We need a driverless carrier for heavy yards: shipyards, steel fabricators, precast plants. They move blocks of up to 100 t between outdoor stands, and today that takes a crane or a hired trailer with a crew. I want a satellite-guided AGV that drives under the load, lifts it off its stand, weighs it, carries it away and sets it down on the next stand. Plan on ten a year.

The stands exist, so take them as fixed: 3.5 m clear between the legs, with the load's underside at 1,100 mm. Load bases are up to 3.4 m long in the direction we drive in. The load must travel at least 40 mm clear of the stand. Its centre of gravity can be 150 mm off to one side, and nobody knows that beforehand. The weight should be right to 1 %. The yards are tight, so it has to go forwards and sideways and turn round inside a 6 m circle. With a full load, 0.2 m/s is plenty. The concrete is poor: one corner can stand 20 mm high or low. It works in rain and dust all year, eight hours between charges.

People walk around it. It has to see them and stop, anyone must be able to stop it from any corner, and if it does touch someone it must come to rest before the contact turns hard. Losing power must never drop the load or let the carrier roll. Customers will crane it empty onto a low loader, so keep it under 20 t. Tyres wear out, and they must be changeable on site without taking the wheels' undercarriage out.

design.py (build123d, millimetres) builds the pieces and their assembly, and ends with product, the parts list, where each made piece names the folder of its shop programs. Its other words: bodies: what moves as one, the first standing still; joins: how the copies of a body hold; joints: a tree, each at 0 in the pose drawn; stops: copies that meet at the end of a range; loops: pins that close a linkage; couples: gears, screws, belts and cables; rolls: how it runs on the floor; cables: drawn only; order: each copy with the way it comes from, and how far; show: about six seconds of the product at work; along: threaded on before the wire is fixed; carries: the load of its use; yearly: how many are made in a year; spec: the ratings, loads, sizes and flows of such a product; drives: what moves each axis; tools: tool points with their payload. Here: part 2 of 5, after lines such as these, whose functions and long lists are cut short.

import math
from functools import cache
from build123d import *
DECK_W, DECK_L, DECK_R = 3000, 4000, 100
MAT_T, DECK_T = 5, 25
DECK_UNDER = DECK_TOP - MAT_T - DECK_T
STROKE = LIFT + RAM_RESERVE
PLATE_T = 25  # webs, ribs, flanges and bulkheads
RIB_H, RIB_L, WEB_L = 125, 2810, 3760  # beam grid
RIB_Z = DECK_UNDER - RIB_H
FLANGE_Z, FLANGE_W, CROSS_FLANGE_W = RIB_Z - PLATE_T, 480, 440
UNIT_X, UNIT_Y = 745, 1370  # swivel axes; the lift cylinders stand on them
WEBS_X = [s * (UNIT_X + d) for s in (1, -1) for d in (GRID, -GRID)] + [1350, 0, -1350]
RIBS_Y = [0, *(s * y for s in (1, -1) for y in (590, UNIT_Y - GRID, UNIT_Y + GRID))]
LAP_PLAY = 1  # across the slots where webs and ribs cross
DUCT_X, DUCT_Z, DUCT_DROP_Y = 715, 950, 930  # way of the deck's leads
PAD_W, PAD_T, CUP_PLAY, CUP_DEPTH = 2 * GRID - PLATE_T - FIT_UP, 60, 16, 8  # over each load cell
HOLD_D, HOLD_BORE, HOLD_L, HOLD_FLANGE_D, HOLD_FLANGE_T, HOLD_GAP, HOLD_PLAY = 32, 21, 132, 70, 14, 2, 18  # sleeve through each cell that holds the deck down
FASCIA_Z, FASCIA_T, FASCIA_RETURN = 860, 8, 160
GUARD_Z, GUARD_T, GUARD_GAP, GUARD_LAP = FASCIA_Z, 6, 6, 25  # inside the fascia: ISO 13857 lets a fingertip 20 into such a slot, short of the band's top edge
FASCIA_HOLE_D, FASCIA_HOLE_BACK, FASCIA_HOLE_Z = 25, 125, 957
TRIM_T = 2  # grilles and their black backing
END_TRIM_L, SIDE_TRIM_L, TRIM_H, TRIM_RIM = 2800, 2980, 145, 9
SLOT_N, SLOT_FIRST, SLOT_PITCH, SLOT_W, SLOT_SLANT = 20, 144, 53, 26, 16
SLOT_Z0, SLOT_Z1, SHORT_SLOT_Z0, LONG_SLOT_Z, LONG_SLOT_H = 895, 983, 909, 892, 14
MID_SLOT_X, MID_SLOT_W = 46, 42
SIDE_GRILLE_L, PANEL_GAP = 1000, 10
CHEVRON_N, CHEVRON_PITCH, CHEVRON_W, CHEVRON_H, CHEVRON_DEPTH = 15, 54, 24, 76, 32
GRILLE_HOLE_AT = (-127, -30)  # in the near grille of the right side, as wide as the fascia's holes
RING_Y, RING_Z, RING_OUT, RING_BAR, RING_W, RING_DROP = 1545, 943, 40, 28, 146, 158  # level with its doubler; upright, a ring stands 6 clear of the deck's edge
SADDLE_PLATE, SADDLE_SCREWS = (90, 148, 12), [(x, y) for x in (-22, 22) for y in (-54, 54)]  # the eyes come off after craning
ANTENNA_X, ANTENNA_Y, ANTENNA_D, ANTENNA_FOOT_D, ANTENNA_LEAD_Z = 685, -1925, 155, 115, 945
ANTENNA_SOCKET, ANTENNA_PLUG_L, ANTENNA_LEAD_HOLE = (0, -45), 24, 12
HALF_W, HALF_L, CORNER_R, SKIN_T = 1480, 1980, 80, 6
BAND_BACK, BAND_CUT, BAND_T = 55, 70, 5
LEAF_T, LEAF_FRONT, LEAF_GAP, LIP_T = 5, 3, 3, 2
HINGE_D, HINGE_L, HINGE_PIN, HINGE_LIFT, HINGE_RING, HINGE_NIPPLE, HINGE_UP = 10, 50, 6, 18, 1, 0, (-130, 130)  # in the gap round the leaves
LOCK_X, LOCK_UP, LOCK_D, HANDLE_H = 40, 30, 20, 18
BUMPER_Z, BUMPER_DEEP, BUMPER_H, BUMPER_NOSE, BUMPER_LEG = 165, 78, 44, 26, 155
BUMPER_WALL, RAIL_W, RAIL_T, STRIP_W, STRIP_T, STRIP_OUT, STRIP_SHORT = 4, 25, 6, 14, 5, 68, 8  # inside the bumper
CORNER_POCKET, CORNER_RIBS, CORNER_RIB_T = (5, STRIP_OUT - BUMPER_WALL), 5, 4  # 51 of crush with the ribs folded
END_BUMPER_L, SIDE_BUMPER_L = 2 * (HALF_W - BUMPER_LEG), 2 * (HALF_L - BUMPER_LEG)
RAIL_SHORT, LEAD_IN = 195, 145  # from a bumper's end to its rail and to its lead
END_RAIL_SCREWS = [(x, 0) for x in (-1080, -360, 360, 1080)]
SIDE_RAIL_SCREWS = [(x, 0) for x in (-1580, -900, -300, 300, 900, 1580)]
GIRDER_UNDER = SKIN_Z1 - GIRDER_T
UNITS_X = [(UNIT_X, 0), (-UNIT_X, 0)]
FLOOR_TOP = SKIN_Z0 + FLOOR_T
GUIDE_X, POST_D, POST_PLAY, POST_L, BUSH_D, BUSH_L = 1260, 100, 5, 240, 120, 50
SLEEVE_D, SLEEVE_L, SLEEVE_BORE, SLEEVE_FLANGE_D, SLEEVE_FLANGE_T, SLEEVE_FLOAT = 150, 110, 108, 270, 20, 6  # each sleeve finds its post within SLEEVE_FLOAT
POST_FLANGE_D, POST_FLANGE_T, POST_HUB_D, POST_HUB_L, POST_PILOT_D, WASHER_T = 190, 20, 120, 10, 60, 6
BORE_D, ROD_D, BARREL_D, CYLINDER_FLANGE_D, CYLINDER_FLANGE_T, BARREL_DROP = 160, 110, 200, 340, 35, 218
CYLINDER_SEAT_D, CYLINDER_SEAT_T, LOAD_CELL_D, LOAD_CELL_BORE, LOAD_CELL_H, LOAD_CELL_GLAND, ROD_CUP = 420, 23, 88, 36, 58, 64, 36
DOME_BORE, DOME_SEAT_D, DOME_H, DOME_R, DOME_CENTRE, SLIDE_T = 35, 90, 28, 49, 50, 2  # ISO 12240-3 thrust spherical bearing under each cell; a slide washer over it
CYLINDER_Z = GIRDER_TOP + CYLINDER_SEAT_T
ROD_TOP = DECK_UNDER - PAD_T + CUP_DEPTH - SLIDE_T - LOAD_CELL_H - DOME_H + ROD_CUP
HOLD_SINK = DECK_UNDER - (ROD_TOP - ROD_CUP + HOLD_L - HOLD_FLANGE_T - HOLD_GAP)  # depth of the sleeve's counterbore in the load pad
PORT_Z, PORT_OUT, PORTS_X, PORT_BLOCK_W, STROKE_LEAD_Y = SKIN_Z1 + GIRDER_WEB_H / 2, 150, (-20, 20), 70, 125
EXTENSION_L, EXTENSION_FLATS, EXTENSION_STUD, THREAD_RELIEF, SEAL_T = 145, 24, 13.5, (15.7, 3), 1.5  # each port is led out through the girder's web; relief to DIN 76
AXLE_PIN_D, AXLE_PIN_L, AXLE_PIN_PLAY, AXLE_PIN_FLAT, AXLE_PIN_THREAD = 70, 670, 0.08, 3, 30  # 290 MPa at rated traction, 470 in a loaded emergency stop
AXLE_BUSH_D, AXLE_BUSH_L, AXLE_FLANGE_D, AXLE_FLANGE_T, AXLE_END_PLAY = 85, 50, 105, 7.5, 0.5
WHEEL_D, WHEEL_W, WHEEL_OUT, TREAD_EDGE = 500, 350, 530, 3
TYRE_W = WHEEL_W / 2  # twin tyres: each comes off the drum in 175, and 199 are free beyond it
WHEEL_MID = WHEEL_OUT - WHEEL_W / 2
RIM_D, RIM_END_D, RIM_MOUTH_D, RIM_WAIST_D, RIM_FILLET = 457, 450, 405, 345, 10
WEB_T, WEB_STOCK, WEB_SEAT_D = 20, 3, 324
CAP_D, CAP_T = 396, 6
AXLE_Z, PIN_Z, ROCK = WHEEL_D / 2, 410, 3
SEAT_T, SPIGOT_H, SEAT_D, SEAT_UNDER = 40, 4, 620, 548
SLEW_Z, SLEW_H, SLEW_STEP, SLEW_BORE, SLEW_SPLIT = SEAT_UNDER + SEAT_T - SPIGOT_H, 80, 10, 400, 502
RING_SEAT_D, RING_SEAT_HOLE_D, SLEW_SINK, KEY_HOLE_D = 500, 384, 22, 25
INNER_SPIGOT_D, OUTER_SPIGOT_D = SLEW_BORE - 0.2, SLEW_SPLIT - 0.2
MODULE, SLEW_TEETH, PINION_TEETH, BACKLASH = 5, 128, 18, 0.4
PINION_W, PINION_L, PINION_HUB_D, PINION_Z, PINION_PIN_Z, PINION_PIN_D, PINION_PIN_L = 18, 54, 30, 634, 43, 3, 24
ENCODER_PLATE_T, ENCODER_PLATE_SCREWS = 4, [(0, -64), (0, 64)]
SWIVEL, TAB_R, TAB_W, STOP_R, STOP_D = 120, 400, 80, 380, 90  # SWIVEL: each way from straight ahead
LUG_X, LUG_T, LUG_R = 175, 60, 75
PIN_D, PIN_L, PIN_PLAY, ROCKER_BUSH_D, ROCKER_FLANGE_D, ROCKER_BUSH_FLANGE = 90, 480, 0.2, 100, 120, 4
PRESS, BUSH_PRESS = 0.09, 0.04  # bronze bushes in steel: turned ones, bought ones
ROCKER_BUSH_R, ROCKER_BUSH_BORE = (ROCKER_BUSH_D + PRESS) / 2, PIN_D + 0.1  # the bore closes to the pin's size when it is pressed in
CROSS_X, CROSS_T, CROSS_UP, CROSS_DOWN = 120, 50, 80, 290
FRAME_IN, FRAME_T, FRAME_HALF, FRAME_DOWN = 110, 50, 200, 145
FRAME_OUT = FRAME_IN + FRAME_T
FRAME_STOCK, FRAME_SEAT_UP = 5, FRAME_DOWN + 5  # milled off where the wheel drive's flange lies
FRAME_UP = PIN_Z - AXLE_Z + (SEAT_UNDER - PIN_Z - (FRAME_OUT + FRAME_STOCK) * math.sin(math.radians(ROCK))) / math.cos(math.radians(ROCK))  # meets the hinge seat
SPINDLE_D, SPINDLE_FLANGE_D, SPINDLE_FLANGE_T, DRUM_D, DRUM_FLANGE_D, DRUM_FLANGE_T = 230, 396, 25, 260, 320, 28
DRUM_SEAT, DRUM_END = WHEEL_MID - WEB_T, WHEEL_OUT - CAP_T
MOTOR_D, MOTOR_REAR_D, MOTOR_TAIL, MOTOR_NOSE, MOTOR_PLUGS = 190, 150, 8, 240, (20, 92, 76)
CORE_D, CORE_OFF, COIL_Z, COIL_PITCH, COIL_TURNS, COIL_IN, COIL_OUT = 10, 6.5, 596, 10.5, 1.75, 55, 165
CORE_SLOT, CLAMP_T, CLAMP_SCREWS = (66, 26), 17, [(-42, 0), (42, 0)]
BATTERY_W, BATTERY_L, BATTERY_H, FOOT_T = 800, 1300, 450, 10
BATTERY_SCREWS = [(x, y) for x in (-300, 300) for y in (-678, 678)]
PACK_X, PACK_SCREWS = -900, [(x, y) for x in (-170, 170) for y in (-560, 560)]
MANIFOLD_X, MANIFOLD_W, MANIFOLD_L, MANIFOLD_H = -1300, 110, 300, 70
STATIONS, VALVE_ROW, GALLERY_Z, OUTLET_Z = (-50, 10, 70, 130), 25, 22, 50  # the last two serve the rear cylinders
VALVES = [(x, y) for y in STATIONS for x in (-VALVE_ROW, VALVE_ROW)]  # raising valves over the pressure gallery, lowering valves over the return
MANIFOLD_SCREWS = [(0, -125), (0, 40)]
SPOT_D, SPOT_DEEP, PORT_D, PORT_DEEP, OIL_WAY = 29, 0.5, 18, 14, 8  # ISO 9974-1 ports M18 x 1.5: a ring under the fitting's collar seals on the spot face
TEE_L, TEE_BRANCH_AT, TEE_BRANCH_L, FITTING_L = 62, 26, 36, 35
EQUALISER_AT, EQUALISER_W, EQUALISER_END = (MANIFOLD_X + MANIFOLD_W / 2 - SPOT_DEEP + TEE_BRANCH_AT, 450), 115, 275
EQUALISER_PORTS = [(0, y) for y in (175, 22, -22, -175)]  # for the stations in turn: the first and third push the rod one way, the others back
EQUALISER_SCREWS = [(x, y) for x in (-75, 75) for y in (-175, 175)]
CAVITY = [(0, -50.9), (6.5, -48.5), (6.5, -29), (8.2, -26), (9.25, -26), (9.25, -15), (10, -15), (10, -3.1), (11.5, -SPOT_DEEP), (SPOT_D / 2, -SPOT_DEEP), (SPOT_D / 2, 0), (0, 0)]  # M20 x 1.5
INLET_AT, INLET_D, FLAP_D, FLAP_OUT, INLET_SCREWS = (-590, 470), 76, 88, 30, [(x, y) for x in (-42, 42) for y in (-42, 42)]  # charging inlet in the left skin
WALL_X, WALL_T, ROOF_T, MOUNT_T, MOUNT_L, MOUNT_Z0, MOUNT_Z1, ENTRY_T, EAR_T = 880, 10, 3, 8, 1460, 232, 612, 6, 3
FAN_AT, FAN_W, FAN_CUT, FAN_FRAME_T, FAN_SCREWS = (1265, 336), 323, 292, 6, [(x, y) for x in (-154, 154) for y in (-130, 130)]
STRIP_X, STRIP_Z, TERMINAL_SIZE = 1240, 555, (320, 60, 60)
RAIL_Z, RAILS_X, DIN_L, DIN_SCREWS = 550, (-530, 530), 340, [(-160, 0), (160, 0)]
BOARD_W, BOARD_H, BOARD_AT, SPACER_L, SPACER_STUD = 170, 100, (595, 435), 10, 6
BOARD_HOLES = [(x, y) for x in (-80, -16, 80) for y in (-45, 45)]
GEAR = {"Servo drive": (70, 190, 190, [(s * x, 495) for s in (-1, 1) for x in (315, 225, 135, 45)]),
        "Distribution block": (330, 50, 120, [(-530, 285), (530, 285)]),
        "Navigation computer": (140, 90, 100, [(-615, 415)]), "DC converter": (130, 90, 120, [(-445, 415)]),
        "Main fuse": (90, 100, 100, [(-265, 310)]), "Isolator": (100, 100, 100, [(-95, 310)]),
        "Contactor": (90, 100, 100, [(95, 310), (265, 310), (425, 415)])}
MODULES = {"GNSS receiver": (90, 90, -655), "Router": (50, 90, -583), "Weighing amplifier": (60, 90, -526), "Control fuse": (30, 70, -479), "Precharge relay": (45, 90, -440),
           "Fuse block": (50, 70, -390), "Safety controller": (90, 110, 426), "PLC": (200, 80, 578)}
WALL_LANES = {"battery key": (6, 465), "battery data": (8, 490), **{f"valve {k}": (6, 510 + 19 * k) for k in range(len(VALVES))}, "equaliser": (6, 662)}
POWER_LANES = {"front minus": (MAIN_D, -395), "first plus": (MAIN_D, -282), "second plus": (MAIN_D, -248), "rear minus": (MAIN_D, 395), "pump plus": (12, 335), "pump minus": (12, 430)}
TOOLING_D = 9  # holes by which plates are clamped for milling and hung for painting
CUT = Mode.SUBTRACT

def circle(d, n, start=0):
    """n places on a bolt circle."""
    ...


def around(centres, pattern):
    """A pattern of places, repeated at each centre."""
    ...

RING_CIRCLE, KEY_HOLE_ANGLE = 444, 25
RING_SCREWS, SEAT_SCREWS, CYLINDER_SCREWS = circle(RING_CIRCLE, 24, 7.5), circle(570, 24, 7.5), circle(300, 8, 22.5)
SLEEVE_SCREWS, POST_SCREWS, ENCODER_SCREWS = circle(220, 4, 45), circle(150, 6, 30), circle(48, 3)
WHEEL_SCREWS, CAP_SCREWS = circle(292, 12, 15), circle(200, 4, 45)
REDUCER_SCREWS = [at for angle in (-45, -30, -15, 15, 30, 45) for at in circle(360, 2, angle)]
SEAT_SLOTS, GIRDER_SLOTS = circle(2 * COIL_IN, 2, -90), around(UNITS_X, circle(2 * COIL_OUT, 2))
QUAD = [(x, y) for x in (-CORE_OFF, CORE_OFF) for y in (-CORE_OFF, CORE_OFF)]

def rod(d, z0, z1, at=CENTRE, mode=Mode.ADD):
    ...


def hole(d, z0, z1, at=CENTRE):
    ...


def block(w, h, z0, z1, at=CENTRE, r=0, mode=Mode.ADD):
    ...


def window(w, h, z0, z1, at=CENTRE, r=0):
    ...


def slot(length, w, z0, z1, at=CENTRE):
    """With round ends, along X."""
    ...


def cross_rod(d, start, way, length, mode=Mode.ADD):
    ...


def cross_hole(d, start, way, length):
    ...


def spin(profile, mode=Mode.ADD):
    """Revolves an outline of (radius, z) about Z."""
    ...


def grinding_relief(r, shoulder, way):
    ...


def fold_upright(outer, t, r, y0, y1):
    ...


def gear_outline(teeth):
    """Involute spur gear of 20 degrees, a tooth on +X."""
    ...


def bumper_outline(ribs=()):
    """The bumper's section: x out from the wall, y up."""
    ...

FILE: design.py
def bumper_rail(length, screws):
    with BuildPart() as rail:
        block(length - 2 * RAIL_SHORT, RAIL_W, 0, RAIL_T)
        hole(6, 0, RAIL_T, screws)  # M6
    return rail.part


@cache
def make_end_rail():
    return bumper_rail(END_BUMPER_L, END_RAIL_SCREWS)


@cache
def make_side_rail():
    return bumper_rail(SIDE_BUMPER_L, SIDE_RAIL_SCREWS)


def round_corner(section, leg, mode=Mode.ADD):
    """Carries a section round the body's corner, whose centre is the origin, and on along both walls."""
    start = Plane((CORNER_R, 0, 0), x_dir=(1, 0, 0), z_dir=(0, -1, 0)) * section
    revolve(start, Axis.Z, 90, mode=mode)
    extrude(start, leg, dir=(0, -1, 0), mode=mode)
    extrude(start.rotate(Axis.Z, 90), leg, dir=(-1, 0, 0), mode=mode)


def strip_section(below=0):
    """A contact strip in the bumper's section, drawn on so far downward."""
    with BuildSketch() as section:
        with Locations((STRIP_OUT, STRIP_W / 2)):
            Rectangle(STRIP_T, STRIP_W + below, align=(Align.MIN, Align.MAX))
    return section.sketch


@cache
def corner_core():
    """The corner is cored from below. A web on ribs backs the contact strip, whose groove runs on through both ends; the ribs fold once it has switched."""
    (back, web), under, leg = CORNER_POCKET, -BUMPER_H / 2 - 1, BUMPER_LEG - CORNER_R
    with BuildSketch() as pocket:
        Polygon((back, under), (web, under), (web - 0.5, 10), (back + 0.5, 16.5), align=None)
    with BuildPart() as core:
        round_corner(pocket.sketch, leg - 6)
        with PolarLocations(0, CORNER_RIBS, 0, 90, endpoint=True), Locations((CORNER_R, 0)):
            Box(BUMPER_DEEP, CORNER_RIB_T, -2 * under, align=(Align.MIN, Align.CENTER, Align.CENTER), mode=CUT)
        window(BUMPER_DEEP, CORNER_RIB_T, under, -under, [(CORNER_R + BUMPER_DEEP / 2, -leg / 2)])
        window(CORNER_RIB_T, BUMPER_DEEP, under, -under, [(-leg / 2, CORNER_R + BUMPER_DEEP / 2)])
        round_corner(strip_section((BUMPER_H - STRIP_W) / 2 + 1), leg)
    return core.part


@cache
def make_bumper_corner():
    with BuildPart() as corner:
        round_corner(bumper_outline(), BUMPER_LEG - CORNER_R)
        add(corner_core(), mode=CUT)
    return corner.part


# ================================================================ deck
@cache
def make_deck_plate():
    with BuildPart() as plate:
        block(DECK_W, DECK_L, 0, DECK_T, r=DECK_R)
        hole(HOLD_FLANGE_D + 6, 0, DECK_T, around(UNITS_X, [(0, -UNIT_Y), (0, UNIT_Y)]))  # over the hold-down screws
    return plate.part


@cache
def make_deck_mat():
    """Bonded in strips, clear of the hold-down screws; its ends peel back to reach them."""
    with BuildPart() as mat:
        block(DECK_W, DECK_L, 0, MAT_T, r=DECK_R)
        hole(ANTENNA_FOOT_D + 2, 0, MAT_T, [(-ANTENNA_X, ANTENNA_Y), (ANTENNA_X, ANTENNA_Y)])  # the magnets stand on the steel
    return mat.part


@cache
def make_deck_web():
    with BuildPart() as web:
        block(WEB_L, RIB_H, 0, PLATE_T, [(0, RIB_H / 2)])
        window(PLATE_T + LAP_PLAY, RIB_H, 0, PLATE_T, [(y, RIB_H) for y in RIBS_Y])
    return web.part


@cache
def make_deck_rib():
    with BuildPart() as rib:
        block(RIB_L, RIB_H, 0, PLATE_T, [(0, RIB_H / 2)])
        window(PLATE_T + LAP_PLAY, RIB_H, 0, PLATE_T, [(x, 0) for x in WEBS_X])
        window(100, 30, 0, PLATE_T, [(s * DUCT_X, DUCT_Z - RIB_Z) for s in (-1, 1)], 14)
    return rib.part


@cache
def make_long_flange():
    with BuildPart() as flange:
        block(FLANGE_W, WEB_L, 0, PLATE_T)
        hole(CYLINDER_FLANGE_D + 20, 0, PLATE_T, [(0, -UNIT_Y), (0, UNIT_Y)])
        window(120, 70, 0, PLATE_T, [(DUCT_X - UNIT_X, s * DUCT_DROP_Y) for s in (-1, 1)], 30)
    return flange.part


@cache
def make_cross_flange():
    with BuildPart() as flange:
        block(2 * UNIT_X - FLANGE_W, CROSS_FLANGE_W, 0, PLATE_T)
    return flange.part


@cache
def make_post_plate():
    inside, outside = UNIT_X + FLANGE_W / 2 - GUIDE_X, RIB_L / 2 - GUIDE_X
    with BuildPart() as plate:
        block(outside - inside, CROSS_FLANGE_W, 0, PLATE_T, [((inside + outside) / 2, 0)])
        hole(POST_PILOT_D + 0.4, 0, PLATE_T)
        hole(16, 0, PLATE_T, POST_SCREWS)  # M16
    return plate.part


@cache
def make_load_pad():
    with BuildPart() as pad:
        block(PAD_W, PAD_W, 0, PAD_T, r=20)
        hole(LOAD_CELL_D + CUP_PLAY, 0, CUP_DEPTH)
        hole(HOLD_D + HOLD_PLAY, 0, PAD_T)
        hole(HOLD_FLANGE_D + HOLD_PLAY, PAD_T - HOLD_SINK, PAD_T)
        hole(TOOLING_D, 0, PAD_T, circle(400, 4, 45))
    return pad.part


@cache
def make_end_fascia():
    with BuildPart() as fascia:
        fold_upright([(-HALF_W, -FASCIA_RETURN), (-HALF_W, 0), (HALF_W, 0), (HALF_W, -FASCIA_RETURN)], FASCIA_T, CORNER_R - FASCIA_T, FASCIA_Z, DECK_UNDER)
        hole(ANTENNA_LEAD_HOLE, -FASCIA_T, 0, [(-ANTENNA_X, ANTENNA_LEAD_Z), (ANTENNA_X, ANTENNA_LEAD_Z)])
        cross_hole(FASCIA_HOLE_D, (-HALF_W, FASCIA_HOLE_Z, -FASCIA_HOLE_BACK), (1, 0, 0), 2 * HALF_W)
    return fascia.part


@cache
def make_side_fascia():
    with BuildPart() as fascia:
        block(2 * (HALF_L - FASCIA_RETURN), DECK_UNDER - FASCIA_Z, -FASCIA_T, 0, [(0, (FASCIA_Z + DECK_UNDER) / 2)])
        hole(22, -FASCIA_T, 0, around([(-RING_Y, RING_Z), (RING_Y, RING_Z)], SADDLE_SCREWS))
    return fascia.part


GUARD_W = BAND_BACK - GUARD_GAP - FASCIA_T


@cache
def make_end_guard():
    """It follows the band round both corners."""
    outside, inside, cut, back = HALF_W - FASCIA_T, HALF_W - FASCIA_T - GUARD_W, BAND_CUT + GUARD_GAP * (2 - math.sqrt(2)), FASCIA_RETURN - FASCIA_T
    with BuildPart() as guard:
        with BuildSketch() as face:
            Polygon((-outside, 0), (outside, 0), (outside, back), (inside, back), (inside, GUARD_W + cut), (inside - cut, GUARD_W),
                    (cut - inside, GUARD_W), (-inside, GUARD_W + cut), (-inside, back), (-outside, back), align=None)
            fillet(face.vertices().group_by(Axis.Y)[0], CORNER_R - FASCIA_T + 0.5)
        extrude(amount=GUARD_T)
    return guard.part


@cache
def make_side_guard():
    with BuildPart() as guard:
        block(GUARD_W, 2 * (HALF_L - FASCIA_RETURN), 0, GUARD_T)
    return guard.part


@cache
def make_ring_doubler():
    """Backs the fascia behind a lifting ring."""
    with BuildPart() as plate:
        block(300, DECK_UNDER - GUARD_Z - GUARD_T, 0, PLATE_T)
        slot(70, 30, 0, PLATE_T, [(x, y) for x in (-95, 95) for y in (-33, 33)])  # plug welds beside the saddle
        hole(20, 0, PLATE_T, SADDLE_SCREWS)  # M20
    return plate.part


@cache
def make_end_backing():
    """Black rubber behind the grille: it shows as its border and in its slots."""
    with BuildPart() as sheet:
        block(END_TRIM_L, TRIM_H, 0, TRIM_T, [(0, FASCIA_Z + TRIM_H / 2)])
        hole(ANTENNA_LEAD_HOLE + 1, 0, TRIM_T, [(-ANTENNA_X, ANTENNA_LEAD_Z), (ANTENNA_X, ANTENNA_LEAD_Z)])
    return sheet.part


@cache
def make_side_backing():
    with BuildPart() as sheet:
        block(SIDE_TRIM_L, TRIM_H, 0, TRIM_T, [(0, FASCIA_Z + TRIM_H / 2)])
    return sheet.part


@cache
def make_end_grille():
    last = SLOT_FIRST + (SLOT_N - 1) * SLOT_PITCH
    with BuildPart() as grille:
        with BuildSketch():
            with Locations((0, FASCIA_Z + TRIM_H / 2)):
                Rectangle(END_TRIM_L - 2 * TRIM_RIM, TRIM_H - 2 * TRIM_RIM)
            for side, low in ((1, SLOT_Z0), (-1, SHORT_SLOT_Z0)):
                foot = SLOT_SLANT * (low - SLOT_Z0) / (SLOT_Z1 - SLOT_Z0)
                corners = [(side * foot - SLOT_W / 2, low), (side * foot + SLOT_W / 2, low), (side * SLOT_SLANT + SLOT_W / 2, SLOT_Z1), (side * SLOT_SLANT - SLOT_W / 2, SLOT_Z1)]
                with Locations(*[(side * (SLOT_FIRST + k * SLOT_PITCH), 0) for k in range(SLOT_N)]):
                    Polygon(*corners, align=None, mode=CUT)
            with Locations((-(SLOT_FIRST + last) / 2, LONG_SLOT_Z)):
                Rectangle(last - SLOT_FIRST + SLOT_W, LONG_SLOT_H, mode=CUT)
            with Locations(*[(x, (SLOT_Z0 + SLOT_Z1) / 2) for x in (-MID_SLOT_X, MID_SLOT_X)]):
                Rectangle(MID_SLOT_W, SLOT_Z1 - SLOT_Z0, mode=CUT)
        extrude(amount=TRIM_T)
    return grille.part


def side_grille(pierced):
    """Its chevrons point to +X."""
    tail, tip, up = -CHEVRON_DEPTH / 2, CHEVRON_DEPTH / 2, CHEVRON_H / 2
    with BuildPart() as grille:
        with BuildSketch():
            Rectangle(SIDE_GRILLE_L, TRIM_H - 2 * TRIM_RIM)
            with Locations((-CHEVRON_W / 2, 0)):
                with GridLocations(CHEVRON_PITCH, 0, CHEVRON_N, 1):
                    Polygon((tail, -up), (tail + CHEVRON_W, -up), (tip + CHEVRON_W, 0), (tail + CHEVRON_W, up), (tail, up), (tip, 0), align=None, mode=CUT)
        extrude(amount=TRIM_T)
        if pierced:
            hole(FASCIA_HOLE_D, 0, TRIM_T, [GRILLE_HOLE_AT])
    return grille.part


@cache
def make_side_grille():
    return side_grille(False)


@cache
def make_pierced_grille():
    return side_grille(True)


@cache
def make_side_panel():
    with BuildPart() as panel:
        block(SIDE_TRIM_L - 2 * (TRIM_RIM + SIDE_GRILLE_L + PANEL_GAP), TRIM_H - 2 * TRIM_RIM, 0, TRIM_T)
    return panel.part


# ================================================================ guides and hydraulics
POST_R, SLEEVE_R = (POST_D - POST_PLAY) / 2, SLEEVE_D / 2  # short, loose bushes: the deck's sag splays a post by 1.3 at most, and the axle's sway tilts it by 0.4
POST_SHANK_L = POST_L - POST_FLANGE_T - POST_HUB_L
POST_PROFILE = [(0, 0), (POST_R - 2, 0), (POST_R, 6), (POST_R, POST_SHANK_L), (POST_HUB_D / 2, POST_SHANK_L), (POST_HUB_D / 2, POST_L - POST_FLANGE_T),
                (POST_FLANGE_D / 2, POST_L - POST_FLANGE_T), (POST_FLANGE_D / 2, POST_L),
                (POST_PILOT_D / 2, POST_L), (POST_PILOT_D / 2, POST_L + 7), (POST_PILOT_D / 2 - 1, POST_L + 8), (0, POST_L + 8)]
GUIDE_L = SLEEVE_L + SLEEVE_FLANGE_T
BUSH_SEAT = GUIDE_L - BUSH_L - 1


@cache
def make_guide_post():
    """Of bar that is sold quenched and tempered. A hub inside the circle of screw heads stiffens the flange."""
    with BuildPart() as post:
        spin(POST_PROFILE)
        grinding_relief(POST_R, POST_SHANK_L, -1)
        hole(17.5, POST_L - POST_FLANGE_T, POST_L, POST_SCREWS)
    return post.part


@cache
def make_guide_sleeve():
    """It is pushed up over its post once the deck is on, and screwed under the girder where it then stands."""
    with BuildPart() as sleeve:
        spin([(SLEEVE_BORE / 2, 0), (SLEEVE_FLANGE_D / 2, 0), (SLEEVE_FLANGE_D / 2, SLEEVE_FLANGE_T), (SLEEVE_R, SLEEVE_FLANGE_T), (SLEEVE_R, GUIDE_L - 1), (SLEEVE_R - 1, GUIDE_L),
              (BUSH_D / 2 + 1, GUIDE_L), (BUSH_D / 2, GUIDE_L - 1), (BUSH_D / 2, BUSH_SEAT), (SLEEVE_BORE / 2, BUSH_SEAT)])
        hole(20 + 2 * SLEEVE_FLOAT, 0, SLEEVE_FLANGE_T, SLEEVE_SCREWS)
    return sleeve.part


HOLD_PROFILE = [(HOLD_D / 2 - 1, 0), (HOLD_D / 2, 1), (HOLD_D / 2, HOLD_L - HOLD_FLANGE_T), (HOLD_FLANGE_D / 2, HOLD_L - HOLD_FLANGE_T), (HOLD_FLANGE_D / 2, HOLD_L)]


@cache
def make_hold_down_sleeve():
    """Screwed onto the cylinder's rod through the ring of the load cell. Its flange stands clear of the load pad, so the cell weighs all;
    it catches the deck when a load at the far edge, or a crane on the rings, lifts it."""
    with BuildPart() as sleeve:
        spin([(HOLD_BORE / 2, 0), *HOLD_PROFILE, (HOLD_BORE / 2, HOLD_L)])
    return sleeve.part


LEFTWARD, RIGHTWARD, FORWARD, BACKWARD = Rot(0, -90, 0), Rot(0, 90, 0), Rot(90, 0, 0), Rot(-90, 0, 0)
OUTLETS = [Pos(MANIFOLD_W / 2, y, OUTLET_Z) * RIGHTWARD for y in STATIONS]
RETURNS = [Pos(-MANIFOLD_W / 2, y, GALLERY_Z) * LEFTWARD for y in STATIONS]  # from the cylinders' rod sides
FEEDS, PLUGGED = ([Pos(x, end * MANIFOLD_L / 2, GALLERY_Z) * turn for x in (VALVE_ROW, -VALVE_ROW)] for end, turn in ((-1, FORWARD), (1, BACKWARD)))
CAVITIES = [Pos(x, y, MANIFOLD_H) for x, y in VALVES]


@cache
def make_manifold():
    """Two galleries along Y; at each station a cross hole joins both valves to the outlet on +X."""
    with BuildPart() as cavity:
        spin(CAVITY)
    with BuildPart() as port:
        rod(PORT_D, -SPOT_DEEP - PORT_DEEP, 0)
        rod(SPOT_D, -SPOT_DEEP, 0)
    with BuildPart() as manifold:
        block(MANIFOLD_W, MANIFOLD_L, 0, MANIFOLD_H)
        add([at * cavity.part for at in CAVITIES] + [at * port.part for at in OUTLETS + RETURNS + FEEDS + PLUGGED], mode=CUT)
        for x in (-VALVE_ROW, VALVE_ROW):
            cross_hole(PORT_D - 1.5, (x, MANIFOLD_L / 2, GALLERY_Z), (0, -1, 0), MANIFOLD_L)
        for y in STATIONS:
            cross_hole(OIL_WAY, (MANIFOLD_W / 2, y, OUTLET_Z), (-1, 0, 0), MANIFOLD_W / 2 + VALVE_ROW)
            cross_hole(PORT_D - 1.5, (-MANIFOLD_W / 2, y, GALLERY_Z), (1, 0, 0), MANIFOLD_W / 2 - VALVE_ROW)
            cross_hole(PORT_D - 1.5, (MANIFOLD_W / 2, y, OUTLET_Z), (-1, 0, 0), SPOT_DEEP + PORT_DEEP + 2.5)
        hole(11, 0, MANIFOLD_H, MANIFOLD_SCREWS)
    return manifold.part


@cache
def make_port_extension():
    """Screwed into a cylinder's port through the window in the web; it and its hose are tightened outside the girder."""
    relief, width = THREAD_RELIEF
    with BuildPart() as extension:
        with BuildSketch():
            RegularPolygon(EXTENSION_FLATS / 2, 6, major_radius=False)
        extrude(amount=EXTENSION_L)
        spin([(0, 0), (relief / 2, 0), (relief / 2, -width), (PORT_D / 2, -width), (PORT_D / 2, 1 - EXTENSION_STUD), (PORT_D / 2 - 1, -EXTENSION_STUD), (0, -EXTENSION_STUD)])  # M18 x 1.5
        hole(OIL_WAY, -EXTENSION_STUD, EXTENSION_L)
        hole(PORT_D, EXTENSION_L - PORT_DEEP, EXTENSION_L)  # ISO 9974-1, M18 x 1.5
        hole(PORT_D - 1.5, EXTENSION_L - PORT_DEEP - 3, EXTENSION_L)
    return extension.part


# ================================================================ wheel unit but for the wheel
@cache
def make_hinge_seat():
    """Its spigot centres it in the slewing ring; its tab meets the stop posts; the motor cables lie coiled on it."""
    with BuildPart() as seat:
        with BuildSketch():
            Circle(SEAT_D / 2)
            RectangleRounded(TAB_W, TAB_R, 8, align=(Align.CENTER, Align.MIN))
        extrude(amount=SEAT_T - SPIGOT_H)
        rod(OUTER_SPIGOT_D, 0, SEAT_T)
        slot(*CORE_SLOT, 0, SEAT_T, SEAT_SLOTS)
        hole(22, 0, SEAT_T, SEAT_SCREWS)
        hole(KEY_HOLE_D, 0, SEAT_T, circle(RING_CIRCLE, 2, KEY_HOLE_ANGLE))  # a long key reaches the inner ring's screws from the ground, between lug and side plate
        hole(TOOLING_D, 0, SEAT_T, circle(380, 4, 45))  # they also drain it
        hole(5, 0, 14, around(SEAT_SLOTS, CLAMP_SCREWS))  # M5
    return seat.part


@cache
def make_hinge_lug():
    with BuildPart() as lug:
        with BuildSketch():
            Circle(LUG_R)
            Rectangle(2 * LUG_R, SEAT_UNDER - PIN_Z, align=(Align.CENTER, Align.MIN))
        extrude(amount=LUG_T)
        hole(PIN_D, 0, LUG_T)
        window(30, 10, 0, LUG_T, [(0, -LUG_R - 2)])  # seat of the lock screw
        cross_hole(12, (0, -LUG_R, LUG_T / 2), (0, 1, 0), LUG_R)  # M12
        hole(TOOLING_D, 0, LUG_T, [(x, y) for x in (-55, 55) for y in (60, 110)])
    return lug.part


PIN_R, PIN_LOCK = (PIN_D - PIN_PLAY) / 2, LUG_X + LUG_T / 2


@cache
def make_rocker_pin():
    with BuildPart() as pin:
        spin([(0, -PIN_L / 2), (PIN_R - 2, -PIN_L / 2), (PIN_R, 4 - PIN_L / 2), (PIN_R, PIN_L / 2 - 4), (PIN_R - 2, PIN_L / 2), (0, PIN_L / 2)])
        for end in (-1, 1):
            cross_hole(12.5, (0, -PIN_D / 2, end * PIN_LOCK), (0, 1, 0), 16)
            hole(9, end * PIN_L / 2, end * (CROSS_X + CROSS_T / 2 - 5))  # grease way to each bush
            hole(10, end * PIN_L / 2, end * (PIN_L / 2 - 10))  # M10 x 1
            cross_hole(6, (0, PIN_D / 2, end * (CROSS_X + CROSS_T / 2)), (0, -1, 0), PIN_D / 2)
    return pin.part


@cache
def make_rocker_bush():
    inner, outer, flange, length = ROCKER_BUSH_BORE / 2, ROCKER_BUSH_R, ROCKER_FLANGE_D / 2, CROSS_T + ROCKER_BUSH_FLANGE
    with BuildPart() as bush:
        spin([(inner, 0), (outer - 1, 0), (outer, 2), (outer, CROSS_T), (flange, CROSS_T), (flange, length), (inner + 1, length), (inner, length - 1)])
    return bush.part


@cache
def make_cross_plate():
    with BuildPart() as plate:
        block(2 * FRAME_IN, CROSS_UP + CROSS_DOWN, 0, CROSS_T, [(0, (CROSS_UP - CROSS_DOWN) / 2)])
        hole(ROCKER_BUSH_D, 0, CROSS_T)
        hole(TOOLING_D, 0, CROSS_T, [(x, y) for x in (-85, 85) for y in (40, -150)])
    return plate.part


@cache
def make_side_plate():
    """Carries one wheel drive at its origin, on a seat that is faced square to the bore after welding."""
    thick = FRAME_T + FRAME_STOCK
    with BuildPart() as plate:
        block(2 * FRAME_HALF, FRAME_UP + FRAME_DOWN, 0, thick, [(0, (FRAME_UP - FRAME_DOWN) / 2)], 15)
        window(2 * FRAME_HALF, 2 * FRAME_SEAT_UP, FRAME_T, thick)
        hole(SPINDLE_D, 0, thick)
        hole(16, 0, thick, REDUCER_SCREWS)  # M16
        hole(TOOLING_D, 0, thick, [(x, y) for x in (-90, 0, 90) for y in (180, 250)])
    return plate.part


def rim_section(bore, back, end):
    """The cast section, with draft from the back toward the mouth."""
    web = WEB_T + WEB_STOCK
    with BuildSketch(Plane.XZ) as section:
        Polygon((bore / 2, back), (RIM_D / 2, back), (RIM_END_D / 2, end), (RIM_MOUTH_D / 2, end), (RIM_WAIST_D / 2, web), (bore / 2, web), align=None)
        fillet(section.vertices().filter_by(lambda v: abs(v.X - RIM_WAIST_D / 2) < 0.01), RIM_FILLET)
    return section.sketch


@cache
def make_rim():
    """One casting, without a weld. Two lie back to back on the wheel drive's spigot, and are screwed to its drum from outside."""
    with BuildPart() as rim:
        revolve(rim_section(DRUM_D, 0, TYRE_W), Axis.Z)
        hole(WEB_SEAT_D, WEB_T, WEB_T + WEB_STOCK)
        hole(17.5, 0, WEB_T, WHEEL_SCREWS)
    return rim.part


@cache
def make_tread():
    """Poured and cured on the blasted and primed rim, true to its bore."""
    r, edge = WHEEL_D / 2, TREAD_EDGE
    with BuildPart() as tread:
        spin([(RIM_D / 2, 0), (r - edge, 0), (r, edge), (r, TYRE_W - edge), (r - edge, TYRE_W), (RIM_END_D / 2, TYRE_W)])
    return tread.part


@cache
def make_hub_cap():
    """The wheel's flat face; it keeps stones off the wheel screws."""
    with BuildPart() as cap:
        rod(CAP_D, 0, CAP_T)
        hole(9, 0, CAP_T, CAP_SCREWS)
    return cap.part


@cache
def make_encoder_plate():
    with BuildPart() as plate:
        block(70, 156, 0, ENCODER_PLATE_T, r=10)
        hole(36.3, 0, ENCODER_PLATE_T)
        hole(4.5, 0, ENCODER_PLATE_T, ENCODER_SCREWS)
        slot(14, 9, 0, ENCODER_PLATE_T, ENCODER_PLATE_SCREWS)  # to set the pinion's backlash
    return plate.part


@cache
def make_encoder_pinion():
    with BuildPart() as pinion:
        extrude(gear_outline(PINION_TEETH), PINION_W)
        rod(PINION_HUB_D, 0, PINION_L)
        hole(10, 0, PINION_L)
        cross_hole(PINION_PIN_D, (PINION_HUB_D / 2, 0, PINION_PIN_Z), (-1, 0, 0), PINION_HUB_D)  # drilled together with the encoder's shaft
    return pinion.part


@cache
def make_relay_board():
    """Three pairs of force-guided relays cut the 24 V to the brakes and lift valves."""
    with BuildPart() as board:
        block(BOARD_W, BOARD_H, 0, 1.6)
        hole(3.2, 0, 1.6, BOARD_HOLES)
    return board.part


# ================================================================ bought parts
@cache
def cap_screw(d, length):
    with BuildPart() as screw:
        rod(d, -length, 0)
        rod({3: 5.5, 4: 7, 5: 8.5, 6: 10, 8: 13, 10: 16}.get(d, 1.5 * d), 0, d)
        with BuildSketch(Plane.XY.offset(d)):
            RegularPolygon(0.42 * d, 6, major_radius=False)
        extrude(amount=-d / 2, mode=CUT)
    return screw.part


@cache
def hexagon_screw(d, length):
    with BuildPart() as screw:
        with BuildSketch():
            RegularPolygon(0.75 * d, 6, major_radius=False)
        extrude(amount=0.625 * d)
        rod(d, -length, 0)
    return screw.part


@cache
def button_screw(d, length):
    with BuildPart() as screw:
        spin([(0, -length), (d / 2, -length), (d / 2, 0), (0.9 * d, 0), (0.9 * d, 0.15 * d), (0.7 * d, 0.4 * d), (0.38 * d, 0.55 * d), (0, 0.55 * d)])
    return screw.part

@cache
def ring(outer, inner, height):
    with BuildPart() as part:
        rod(outer, 0, height)
        if inner:
            hole(inner, 0, height)
    return part.part


@cache
def panel_nut(d, flats, height):
    with BuildPart() as nut:
        with BuildSketch():
            RegularPolygon(flats / 2, 6, major_radius=False)
            Circle(d / 2, mode=CUT)
        extrude(amount=height)
    return nut.part


@cache
def make_guide_bush():
    outer = (BUSH_D + BUSH_PRESS) / 2
    with BuildPart() as bush:
        spin([(POST_D / 2, 0), (outer - 1, 0), (outer, 2), (outer, BUSH_L), (POST_D / 2 + 1, BUSH_L), (POST_D / 2, BUSH_L - 1)])
    return bush.part


@cache
def make_axle_bush():
    """The origin lies behind its flange."""
    inner, outer, end = AXLE_PIN_D / 2 + 0.03, (AXLE_BUSH_D + BUSH_PRESS) / 2, AXLE_BUSH_L - AXLE_FLANGE_T
    with BuildPart() as bush:
        spin([(inner, 1 - AXLE_FLANGE_T), (inner + 1, -AXLE_FLANGE_T), (AXLE_FLANGE_D / 2, -AXLE_FLANGE_T), (AXLE_FLANGE_D / 2, 0), (outer, 0), (outer, end - 2), (outer - 1, end),
              (inner + 1, end), (inner, end - 1)])
    return bush.part


@cache
def make_slewing_outer_ring():
    with BuildPart() as outer:
        extrude(gear_outline(SLEW_TEETH), SLEW_H - SLEW_STEP)
        hole(SLEW_SPLIT, 0, SLEW_H)
        with Locations((0, 0, SLEW_H / 2)):
            Torus(SLEW_SPLIT / 2 - 0.5, 12.55, mode=CUT)
        hole(20, 0, 42, SEAT_SCREWS)
    return outer.part


@cache
def make_slewing_inner_ring():
    with BuildPart() as inner:
        rod(SLEW_SPLIT - 2, SLEW_STEP, SLEW_H)
        with Locations((0, 0, SLEW_H / 2)):
            Torus(SLEW_SPLIT / 2 - 0.5, 12.5)  # the row of balls
        hole(SLEW_BORE, 0, SLEW_H)
        hole(22, 0, SLEW_H, RING_SCREWS)
        hole(32, 0, SLEW_STEP + SLEW_SINK, RING_SCREWS)
    return inner.part


@cache
def make_reducer_housing():
    """The wheel drive's spindle; like its other parts, it is drawn from the unit's middle."""
    with BuildPart() as spindle:
        with BuildSketch(Plane.XY.offset(FRAME_OUT)):
            Circle(SPINDLE_FLANGE_D / 2)
            Rectangle(SPINDLE_FLANGE_D, 2 * FRAME_DOWN, mode=Mode.INTERSECT)
        extrude(amount=SPINDLE_FLANGE_T)
        spin([(0, FRAME_IN), (SPINDLE_D / 2 - 1.03, FRAME_IN), (SPINDLE_D / 2 - 0.03, FRAME_IN + 1), (SPINDLE_D / 2 - 0.03, WHEEL_MID), (0, WHEEL_MID)])
        hole(MOTOR_D, FRAME_IN, MOTOR_NOSE)
        hole(40.1, MOTOR_NOSE, WHEEL_MID)
        hole(160, MOTOR_NOSE + 20, WHEEL_MID - 20)  # first planetary stages
        hole(17.5, FRAME_OUT, FRAME_OUT + SPINDLE_FLANGE_T, REDUCER_SCREWS)
    return spindle.part


@cache
def make_reducer_output():
    start = FRAME_OUT + SPINDLE_FLANGE_T + 3
    with BuildPart() as drum:
        rod(DRUM_D + 12, start, DRUM_SEAT)
        rod(DRUM_FLANGE_D, DRUM_SEAT - DRUM_FLANGE_T, DRUM_SEAT)
        spin([(0, DRUM_SEAT), (DRUM_D / 2 - 0.04, DRUM_SEAT), (DRUM_D / 2 - 0.04, WHEEL_MID + WEB_T), (DRUM_D / 2 - 3, WHEEL_MID + WEB_T + 8), (DRUM_D / 2 - 3, DRUM_END), (0, DRUM_END)])
        hole(SPINDLE_D + 0.04, start, WHEEL_MID + 0.1)
        hole(200, WHEEL_MID, DRUM_END - 60)  # last planetary stages
        hole(40.1, WHEEL_MID, DRUM_END - 30)
        hole(16, DRUM_SEAT - DRUM_FLANGE_T, DRUM_SEAT, WHEEL_SCREWS)
        hole(8, DRUM_END - 20, DRUM_END, CAP_SCREWS)
    return drum.part


@cache
def make_reducer_input():
    return ring(40, 0, DRUM_END - 31 - MOTOR_NOSE)


@cache
def make_servo_motor():
    x, y, z = MOTOR_PLUGS
    with BuildPart() as motor:
        rod(MOTOR_REAR_D, MOTOR_TAIL, FRAME_IN)  # brake and encoder
        rod(SPINDLE_D - 4, FRAME_IN - 12, FRAME_IN)
        rod(MOTOR_D, FRAME_IN, MOTOR_NOSE)
        block(2 * x, 40, z - 16, z + 16, [(0, y - 4)], 4)  # with four keyed sockets toward +X
        hole(111.6, FRAME_IN + 10, MOTOR_NOSE - 15)
        hole(40.1, MOTOR_TAIL + 10, MOTOR_NOSE)
    return motor.part


@cache
def make_motor_rotor():
    with BuildPart() as rotor:
        rod(110, FRAME_IN + 15, MOTOR_NOSE - 20)
        rod(40, MOTOR_TAIL + 11, MOTOR_NOSE)
    return rotor.part


@cache
def make_cable_clamp():
    with BuildPart() as clamp:
        block(100, 32, 0, CLAMP_T, r=4)
        hole(CORE_D, 0, CLAMP_T, QUAD)
        hole(5.5, 0, CLAMP_T, CLAMP_SCREWS)
    return clamp.part


@cache
def make_pinion_pin():
    with BuildPart() as pin:
        rod(PINION_PIN_D, -PINION_PIN_L, 0)
        chamfer(pin.edges().filter_by(GeomType.CIRCLE), 0.6, 0.3)
        hole(PINION_PIN_D - 1.2, -PINION_PIN_L, 0)
        window(0.36, PINION_PIN_D, -PINION_PIN_L, 0, [(0, -PINION_PIN_D / 2)])
    return pin.part


@cache
def make_swivel_encoder():
    with BuildPart() as encoder:
        rod(58, 0, 45)
        rod(36, -10, 0)
        rod(16, 45, 55)
        hole(10.05, -10, 20)
        hole(4, 0, 9, ENCODER_SCREWS)
    return encoder.part


@cache
def make_encoder_shaft():
    with BuildPart() as shaft:
        rod(9.98, -32, 19)
        cross_hole(PINION_PIN_D, (-5, 0, PINION_Z + PINION_PIN_Z - GIRDER_UNDER), (1, 0, 0), 10)
    return shaft.part


@cache
def make_cylinder_barrel():
    """The origin lies in the underside of its flange."""
    with BuildPart() as barrel:
        rod(BARREL_D, -BARREL_DROP, CYLINDER_FLANGE_T + 10)
        rod(CYLINDER_FLANGE_D, 0, CYLINDER_FLANGE_T)
        block(PORT_BLOCK_W, 60, PORT_Z - CYLINDER_Z - 28, PORT_Z - CYLINDER_Z + 28, [(0, PORT_OUT - 30)])  # valve block, with the position sensor's lead at its side
        for x in PORTS_X:
            cross_hole(PORT_D, (x, PORT_OUT, PORT_Z - CYLINDER_Z), (0, -1, 0), PORT_DEEP)
        hole(BORE_D, 30 - BARREL_DROP, 30 - BARREL_DROP + 50 + STROKE)
        hole(ROD_D + 0.1, -50, 50)
        hole(22, 0, CYLINDER_FLANGE_T, CYLINDER_SCREWS)
    return barrel.part


@cache
def make_cylinder_rod():
    top = ROD_TOP - CYLINDER_Z
    with BuildPart() as ram:
        rod(BORE_D - 0.1, 30 - BARREL_DROP, 80 - BARREL_DROP)
        rod(ROD_D, 30 - BARREL_DROP, top)
        hole(DOME_SEAT_D + 0.1, top - ROD_CUP, top)
        hole(20, top - ROD_CUP - 48, top)
    return ram.part


@cache
def make_cell_cup():
    """The spherical bearing's housing washer."""
    with BuildPart() as cup:
        rod(DOME_SEAT_D, 0, 16)
        hole(49, 0, 16)
        with Locations((0, 0, DOME_CENTRE)):
            Sphere(DOME_R + 0.02, mode=CUT)
    return cup.part


@cache
def make_cell_dome():
    """Its shaft washer: the cell turns with it, and lies flat on the deck however that sags or tilts."""
    with BuildPart() as dome:
        rod(84, 6, DOME_H)
        with Locations((0, 0, DOME_CENTRE)):
            Sphere(DOME_R, mode=Mode.INTERSECT)
        hole(DOME_BORE, 0, DOME_H)
    return dome.part


@cache
def make_load_cell():
    with BuildPart() as cell:
        spin([(LOAD_CELL_BORE / 2, 0), (LOAD_CELL_D / 2, 0), (LOAD_CELL_D / 2, LOAD_CELL_H - 1), (LOAD_CELL_D / 2 - 1, LOAD_CELL_H), (LOAD_CELL_BORE / 2, LOAD_CELL_H)])
        cross_rod(14, (0, 30, DUCT_Z - ROD_TOP + ROD_CUP - DOME_H), (0, 1, 0), LOAD_CELL_GLAND - 30)
    return cell.part


BATTERY_GLAND_Z, CHARGE_LEAD_D = BATTERY_H - 80, 18
CHARGE_LEADS = [(CHARGE_LEAD_D, -16, -8), (CHARGE_LEAD_D, 16, -8), (6, 0, 20)]  # plus, minus and pilot: diameter, place on the inlet's back


@cache
def make_battery():
    with BuildPart() as pack:
        block(BATTERY_W, BATTERY_L, 0, BATTERY_H - 30, r=10)
        block(BATTERY_W + 12, BATTERY_L + 12, BATTERY_H - 30, BATTERY_H, r=16)  # lid
        block(80, 60, 0, FOOT_T, [(x, math.copysign(BATTERY_L / 2 + 20, y)) for x, y in BATTERY_SCREWS])
        hole(13.5, 0, FOOT_T, BATTERY_SCREWS)
        for x, y in around([(-200, 0), (200, 0)], [(0, BATTERY_L / 2 + 10), (0, -BATTERY_L / 2 - 10)]):
            block(70, 20, BATTERY_H - 90, BATTERY_H + 70, [(x, y)])  # lifting eye
            cross_hole(36, (x, y - 10, BATTERY_H + 35), (0, 1, 0), 20)
        for d, y in (way for name, way in {**POWER_LANES, **WALL_LANES}.items() if not name.startswith(("pump", "valve", "equaliser"))):
            cross_rod(d + 12, (BATTERY_W / 2, y, BATTERY_GLAND_Z), (1, 0, 0), 15)
        cross_rod(INLET_D, (-BATTERY_W / 2, -INLET_AT[0], INLET_AT[1] - FLOOR_TOP), (-1, 0, 0), 15)  # charging port
    return pack.part


@cache
def make_charging_inlet():
    with BuildPart() as inlet:
        block(104, 104, 0, 4, r=8)
        rod(INLET_D, -70, FLAP_OUT - 8)
        rod(FLAP_D, FLAP_OUT - 8, FLAP_OUT)  # sprung flap
        cross_rod(12, (-20, FLAP_D / 2 - 2, FLAP_OUT - 8), (1, 0, 0), 40)
        hole(5.5, 0, 4, INLET_SCREWS)
    return inlet.part


def filter_mount(depth):
    """Frame and louvre of a cabinet filter; its body stands so far into the cabinet."""
    block(FAN_W, FAN_W, 0, FAN_FRAME_T, r=6)
    block(FAN_CUT - 1, FAN_CUT - 1, -depth, 0, r=10)
    window(FAN_CUT - 9, FAN_CUT - 9, -depth, 0, r=6)
    window(FAN_CUT - 20, 14, 0, FAN_FRAME_T, [(0, 20 * k) for k in range(-6, 7)])
    hole(5.5, 0, FAN_FRAME_T, FAN_SCREWS)


@cache
def make_filter_fan():
    with BuildPart() as fan:
        filter_mount(130)
        block(FAN_CUT - 1, FAN_CUT - 1, -130, -126, r=10)
        hole(250, -130, -126)
        rod(90, -130, -60)  # motor
        block(260, 12, -130, -126)
        block(12, 260, -130, -126)
    return fan.part


@cache
def make_outlet_filter():
    with BuildPart() as outlet:
        filter_mount(PLATE_T)
    return outlet.part


@cache
def make_power_pack():
    with BuildPart() as pack:
        block(400, 1180, 0, FOOT_T, r=20)
        block(400, 520, FOOT_T, 340, [(0, -260)], 20)  # tank
        cross_rod(150, (0, 0, 170), (0, 1, 0), 110)  # bell housing of the pump
        cross_rod(210, (0, 110, 170), (0, 1, 0), 390)  # motor
        block(160, 200, FOOT_T, 80, [(0, 300)])
        block(110, 100, 260, 310, [(0, 262)], 8)  # terminal box
        rod(90, 340, 420, [(100, -130)])  # return filter
        rod(60, 340, 385, [(100, -420)])  # filler and breather
        block(40, 140, 40, 160, [(-215, -400)], 4)  # relief and check valves, pressure and return ports
        hole(13.5, 0, FOOT_T, PACK_SCREWS)
    return pack.part


@cache
def make_equaliser():
    """Two cylinders in line on one rod, which stays inside its covers."""
    axis, head = EQUALISER_W / 2, EQUALISER_PORTS[0][1]
    with BuildPart() as cylinder:
        block(EQUALISER_W, 90, 0, EQUALISER_W)
        block(EQUALISER_W, 50, 0, EQUALISER_W, [(0, -head), (0, head)])
        block(180, 50, 0, FOOT_T, [(0, -head), (0, head)], 5)
        cross_rod(95, (0, -head, axis), (0, 1, 0), 2 * head)
        cross_rod(60, (0, -EQUALISER_END, axis), (0, 1, 0), 2 * EQUALISER_END)
        for x, z in circle(2 * 60, 4, 45):
            cross_rod(16, (x, -head - 40, axis + z), (0, 1, 0), 2 * head + 80)  # tie rods
        rod(16, axis, EQUALISER_W, [(0, EQUALISER_END - 15)])  # plug of its position sensor
        hole(PORT_D, EQUALISER_W - PORT_DEEP, EQUALISER_W, EQUALISER_PORTS)
        hole(13.5, 0, FOOT_T, EQUALISER_SCREWS)
    return cylinder.part


@cache
def make_lift_valve():
    with BuildPart() as valve:
        with BuildSketch():
            RegularPolygon(12, 6, major_radius=False)
        extrude(amount=10)
        spin([(0, -36), (6.49, -36), (6.49, -12), (10, -12), (10, 0), (0, 0)])
        block(38, 42, 12, 62, r=8)  # coil
        rod(16, 10, 72)
        hole(7, -36, -16)  # nose port
        cross_hole(7, (-7, 0, OUTLET_Z - MANIFOLD_H + SPOT_DEEP), (1, 0, 0), 14)  # side ports
    return valve.part


@cache
def make_hose_fitting():
    with BuildPart() as fitting:
        with BuildSketch():
            RegularPolygon(12, 6, major_radius=False)
        extrude(amount=10)
        rod(18, -11, 0)
        rod(20, 10, FITTING_L)
        hole(OIL_WAY, -11, FITTING_L)
    return fitting.part


@cache
def make_tee_fitting():
    """Its branch is set toward -X before its nut is tightened."""
    with BuildPart() as tee:
        with BuildSketch():
            RegularPolygon(12, 6, major_radius=False)
        extrude(amount=10)
        rod(18, -11, 0)
        rod(20, 10, TEE_L)
        block(22, 22, TEE_BRANCH_AT - 11, TEE_BRANCH_AT + 11, r=3)
        cross_rod(20, (0, 0, TEE_BRANCH_AT), (-1, 0, 0), TEE_BRANCH_L)
        hole(OIL_WAY, -11, TEE_L)
        cross_hole(OIL_WAY - 1, (0, 0, TEE_BRANCH_AT), (-1, 0, 0), TEE_BRANCH_L)
    return tee.part


@cache
def make_port_plug():
    with BuildPart() as plug:
        rod(24, 0, 5)
        rod(18, -11, 0)
    return plug.part


@cache
def make_grease_nipple():
    with BuildPart() as nipple:
        spin([(0, -6), (5, -6), (5, 0), (6.3, 0), (6.3, 4), (2.5, 5), (2.5, 8), (3.3, 10), (2, 12.5), (0, 12.5)])
    return nipple.part


def eared_box(w, h, depth):
    block(w, h, 0, depth, r=4)
    block(min(w, 40), h + 40, 0, EAR_T, r=4)
    hole(5.5, 0, EAR_T, [(0, -h / 2 - 10), (0, h / 2 + 10)])


@cache
def make_gear(name):
    w, h, depth, places = GEAR[name]
    with BuildPart() as unit:
        eared_box(w, h, depth)
        if name in ("Servo drive", "Navigation computer", "DC converter"):
            window(4, h, 8, 30, [(-w / 2 + 8 + 9 * k, 0) for k in range(int(w / 9) - 1)])  # cooling fins
        if name == "Isolator":
            block(14, 60, depth, depth + 28, r=6)  # handle
    return unit.part


@cache
def make_terminal_strip():
    w, h, depth = TERMINAL_SIZE
    with BuildPart() as strip:
        eared_box(w, h, depth)
        window(1.5, h, depth - 6, depth, [(19 * k, 0) for k in range(-7, 8)])
    return strip.part


@cache
def make_din_rail():
    """IEC 60715 TS35 x 7.5."""
    with BuildPart() as rail:
        block(DIN_L, 27, 0, 7.5)
        block(DIN_L, 35, 6.5, 7.5)
        window(DIN_L, 25, 1, 7.5)
        hole(5.5, 0, 1, DIN_SCREWS)
    return rail.part


@cache
def make_module(name):
    w, depth, x = MODULES[name]
    with BuildPart() as module:
        block(w, 100, 4, depth, r=3)
        window(w, 35.2, 6.4, 7.5)  # its clip round the rail's lips
        window(w, 33.6, 4, 7.5)
        window(w, 12, depth - 15, depth, [(0, -44), (0, 44)])  # terminal steps
    return module.part


@cache
def make_board_spacer():
    with BuildPart() as spacer:
        with BuildSketch():
            RegularPolygon(2.75, 6, major_radius=False)
        extrude(amount=SPACER_L)
        rod(3, -SPACER_STUD, 0)
        hole(3, SPACER_L - 7, SPACER_L)
    return spacer.part


def hinge_helper(side):
    """Half a barrel with its rounded end; side -1 is the lower half."""
    long = (HINGE_L - HINGE_RING) / 2
    with BuildPart() as half:
        with Locations(Location((0, side * (HINGE_L - long) / 2, HINGE_D / 2), (90, 0, 0))):
            Cylinder(HINGE_D / 2, long)
        fillet(half.edges().filter_by(GeomType.CIRCLE).sort_by(lambda e: side * e.center().Y)[-1], HINGE_D * 0.36)
    return half.part


def make_hinge_lower_half():
    with BuildPart() as half:
        add(hinge_helper(-1))
        with Locations(Location((0, (HINGE_LIFT - HINGE_RING) / 2, HINGE_D / 2), (90, 0, 0))):
            Cylinder(HINGE_PIN / 2, HINGE_LIFT + HINGE_RING)
        chamfer(half.edges().filter_by(GeomType.CIRCLE).sort_by(Axis.Y)[-1], HINGE_PIN * 0.15)
    return half.part


def make_hinge_upper_half():
    with BuildPart() as half:
        add(hinge_helper(1))
        with Locations(Location((0, HINGE_LIFT / 2, HINGE_D / 2), (90, 0, 0))):
            Cylinder(HINGE_PIN / 2 + 0.1, HINGE_LIFT + 2, mode=Mode.SUBTRACT)
        if HINGE_NIPPLE:
            with Locations((0, HINGE_L / 4, HINGE_D - 0.5)):
                Cylinder(3.8, 3.5, align=(Align.CENTER, Align.CENTER, Align.MIN))
                Cylinder(2.2, 8, align=(Align.CENTER, Align.CENTER, Align.MIN))
                with Locations((0, 0, 7)):
                    Cylinder(3.2, 2.5, align=(Align.CENTER, Align.CENTER, Align.MIN))
                Cylinder(1, 20, mode=Mode.SUBTRACT)  # the grease's way to the pin
    return half.part


def make_hinge_ring():
    with BuildPart() as ring:
        with Locations(Location((0, 0, HINGE_D / 2), (90, 0, 0))):
            Cylinder(HINGE_D / 2, HINGE_RING - 0.04)
            Cylinder(HINGE_PIN / 2 + 0.1, HINGE_RING, mode=Mode.SUBTRACT)
    return ring.part


CAM_AT = -LEAF_FRONT - 2 * SKIN_T  # the gaskets press it against the rebate


@cache
def make_lock_housing():
    with BuildPart() as housing:
        rod(28, 0, 4)
        rod(LOCK_D, CAM_AT + 0.2, 0)
        hole(9.1, CAM_AT, 4)
    return housing.part


@cache
def make_lock_handle():
    with BuildPart() as handle:
        block(20, 92, 6, HANDLE_H, [(0, -33)], 8)
        fillet(handle.edges().group_by(Axis.Z)[-1], 3)
        rod(20, 4.1, 6)
        rod(9, CAM_AT, 6)
        block(6, 6, CAM_AT - 4, CAM_AT)
    return handle.part


@cache
def make_lock_cam():
    with BuildPart() as cam:
        with BuildSketch(Plane.YZ.offset(10)):
            with Locations((0, CAM_AT)):
                Polygon((-12, -4), (12, -4), (12, -2.8), (4, 0), (-4, 0), (-12, -2.8), align=None)  # its ramps draw the leaves onto their gaskets
        extrude(amount=-46)
        window(6, 6, CAM_AT - 4, CAM_AT)
    return cam.part
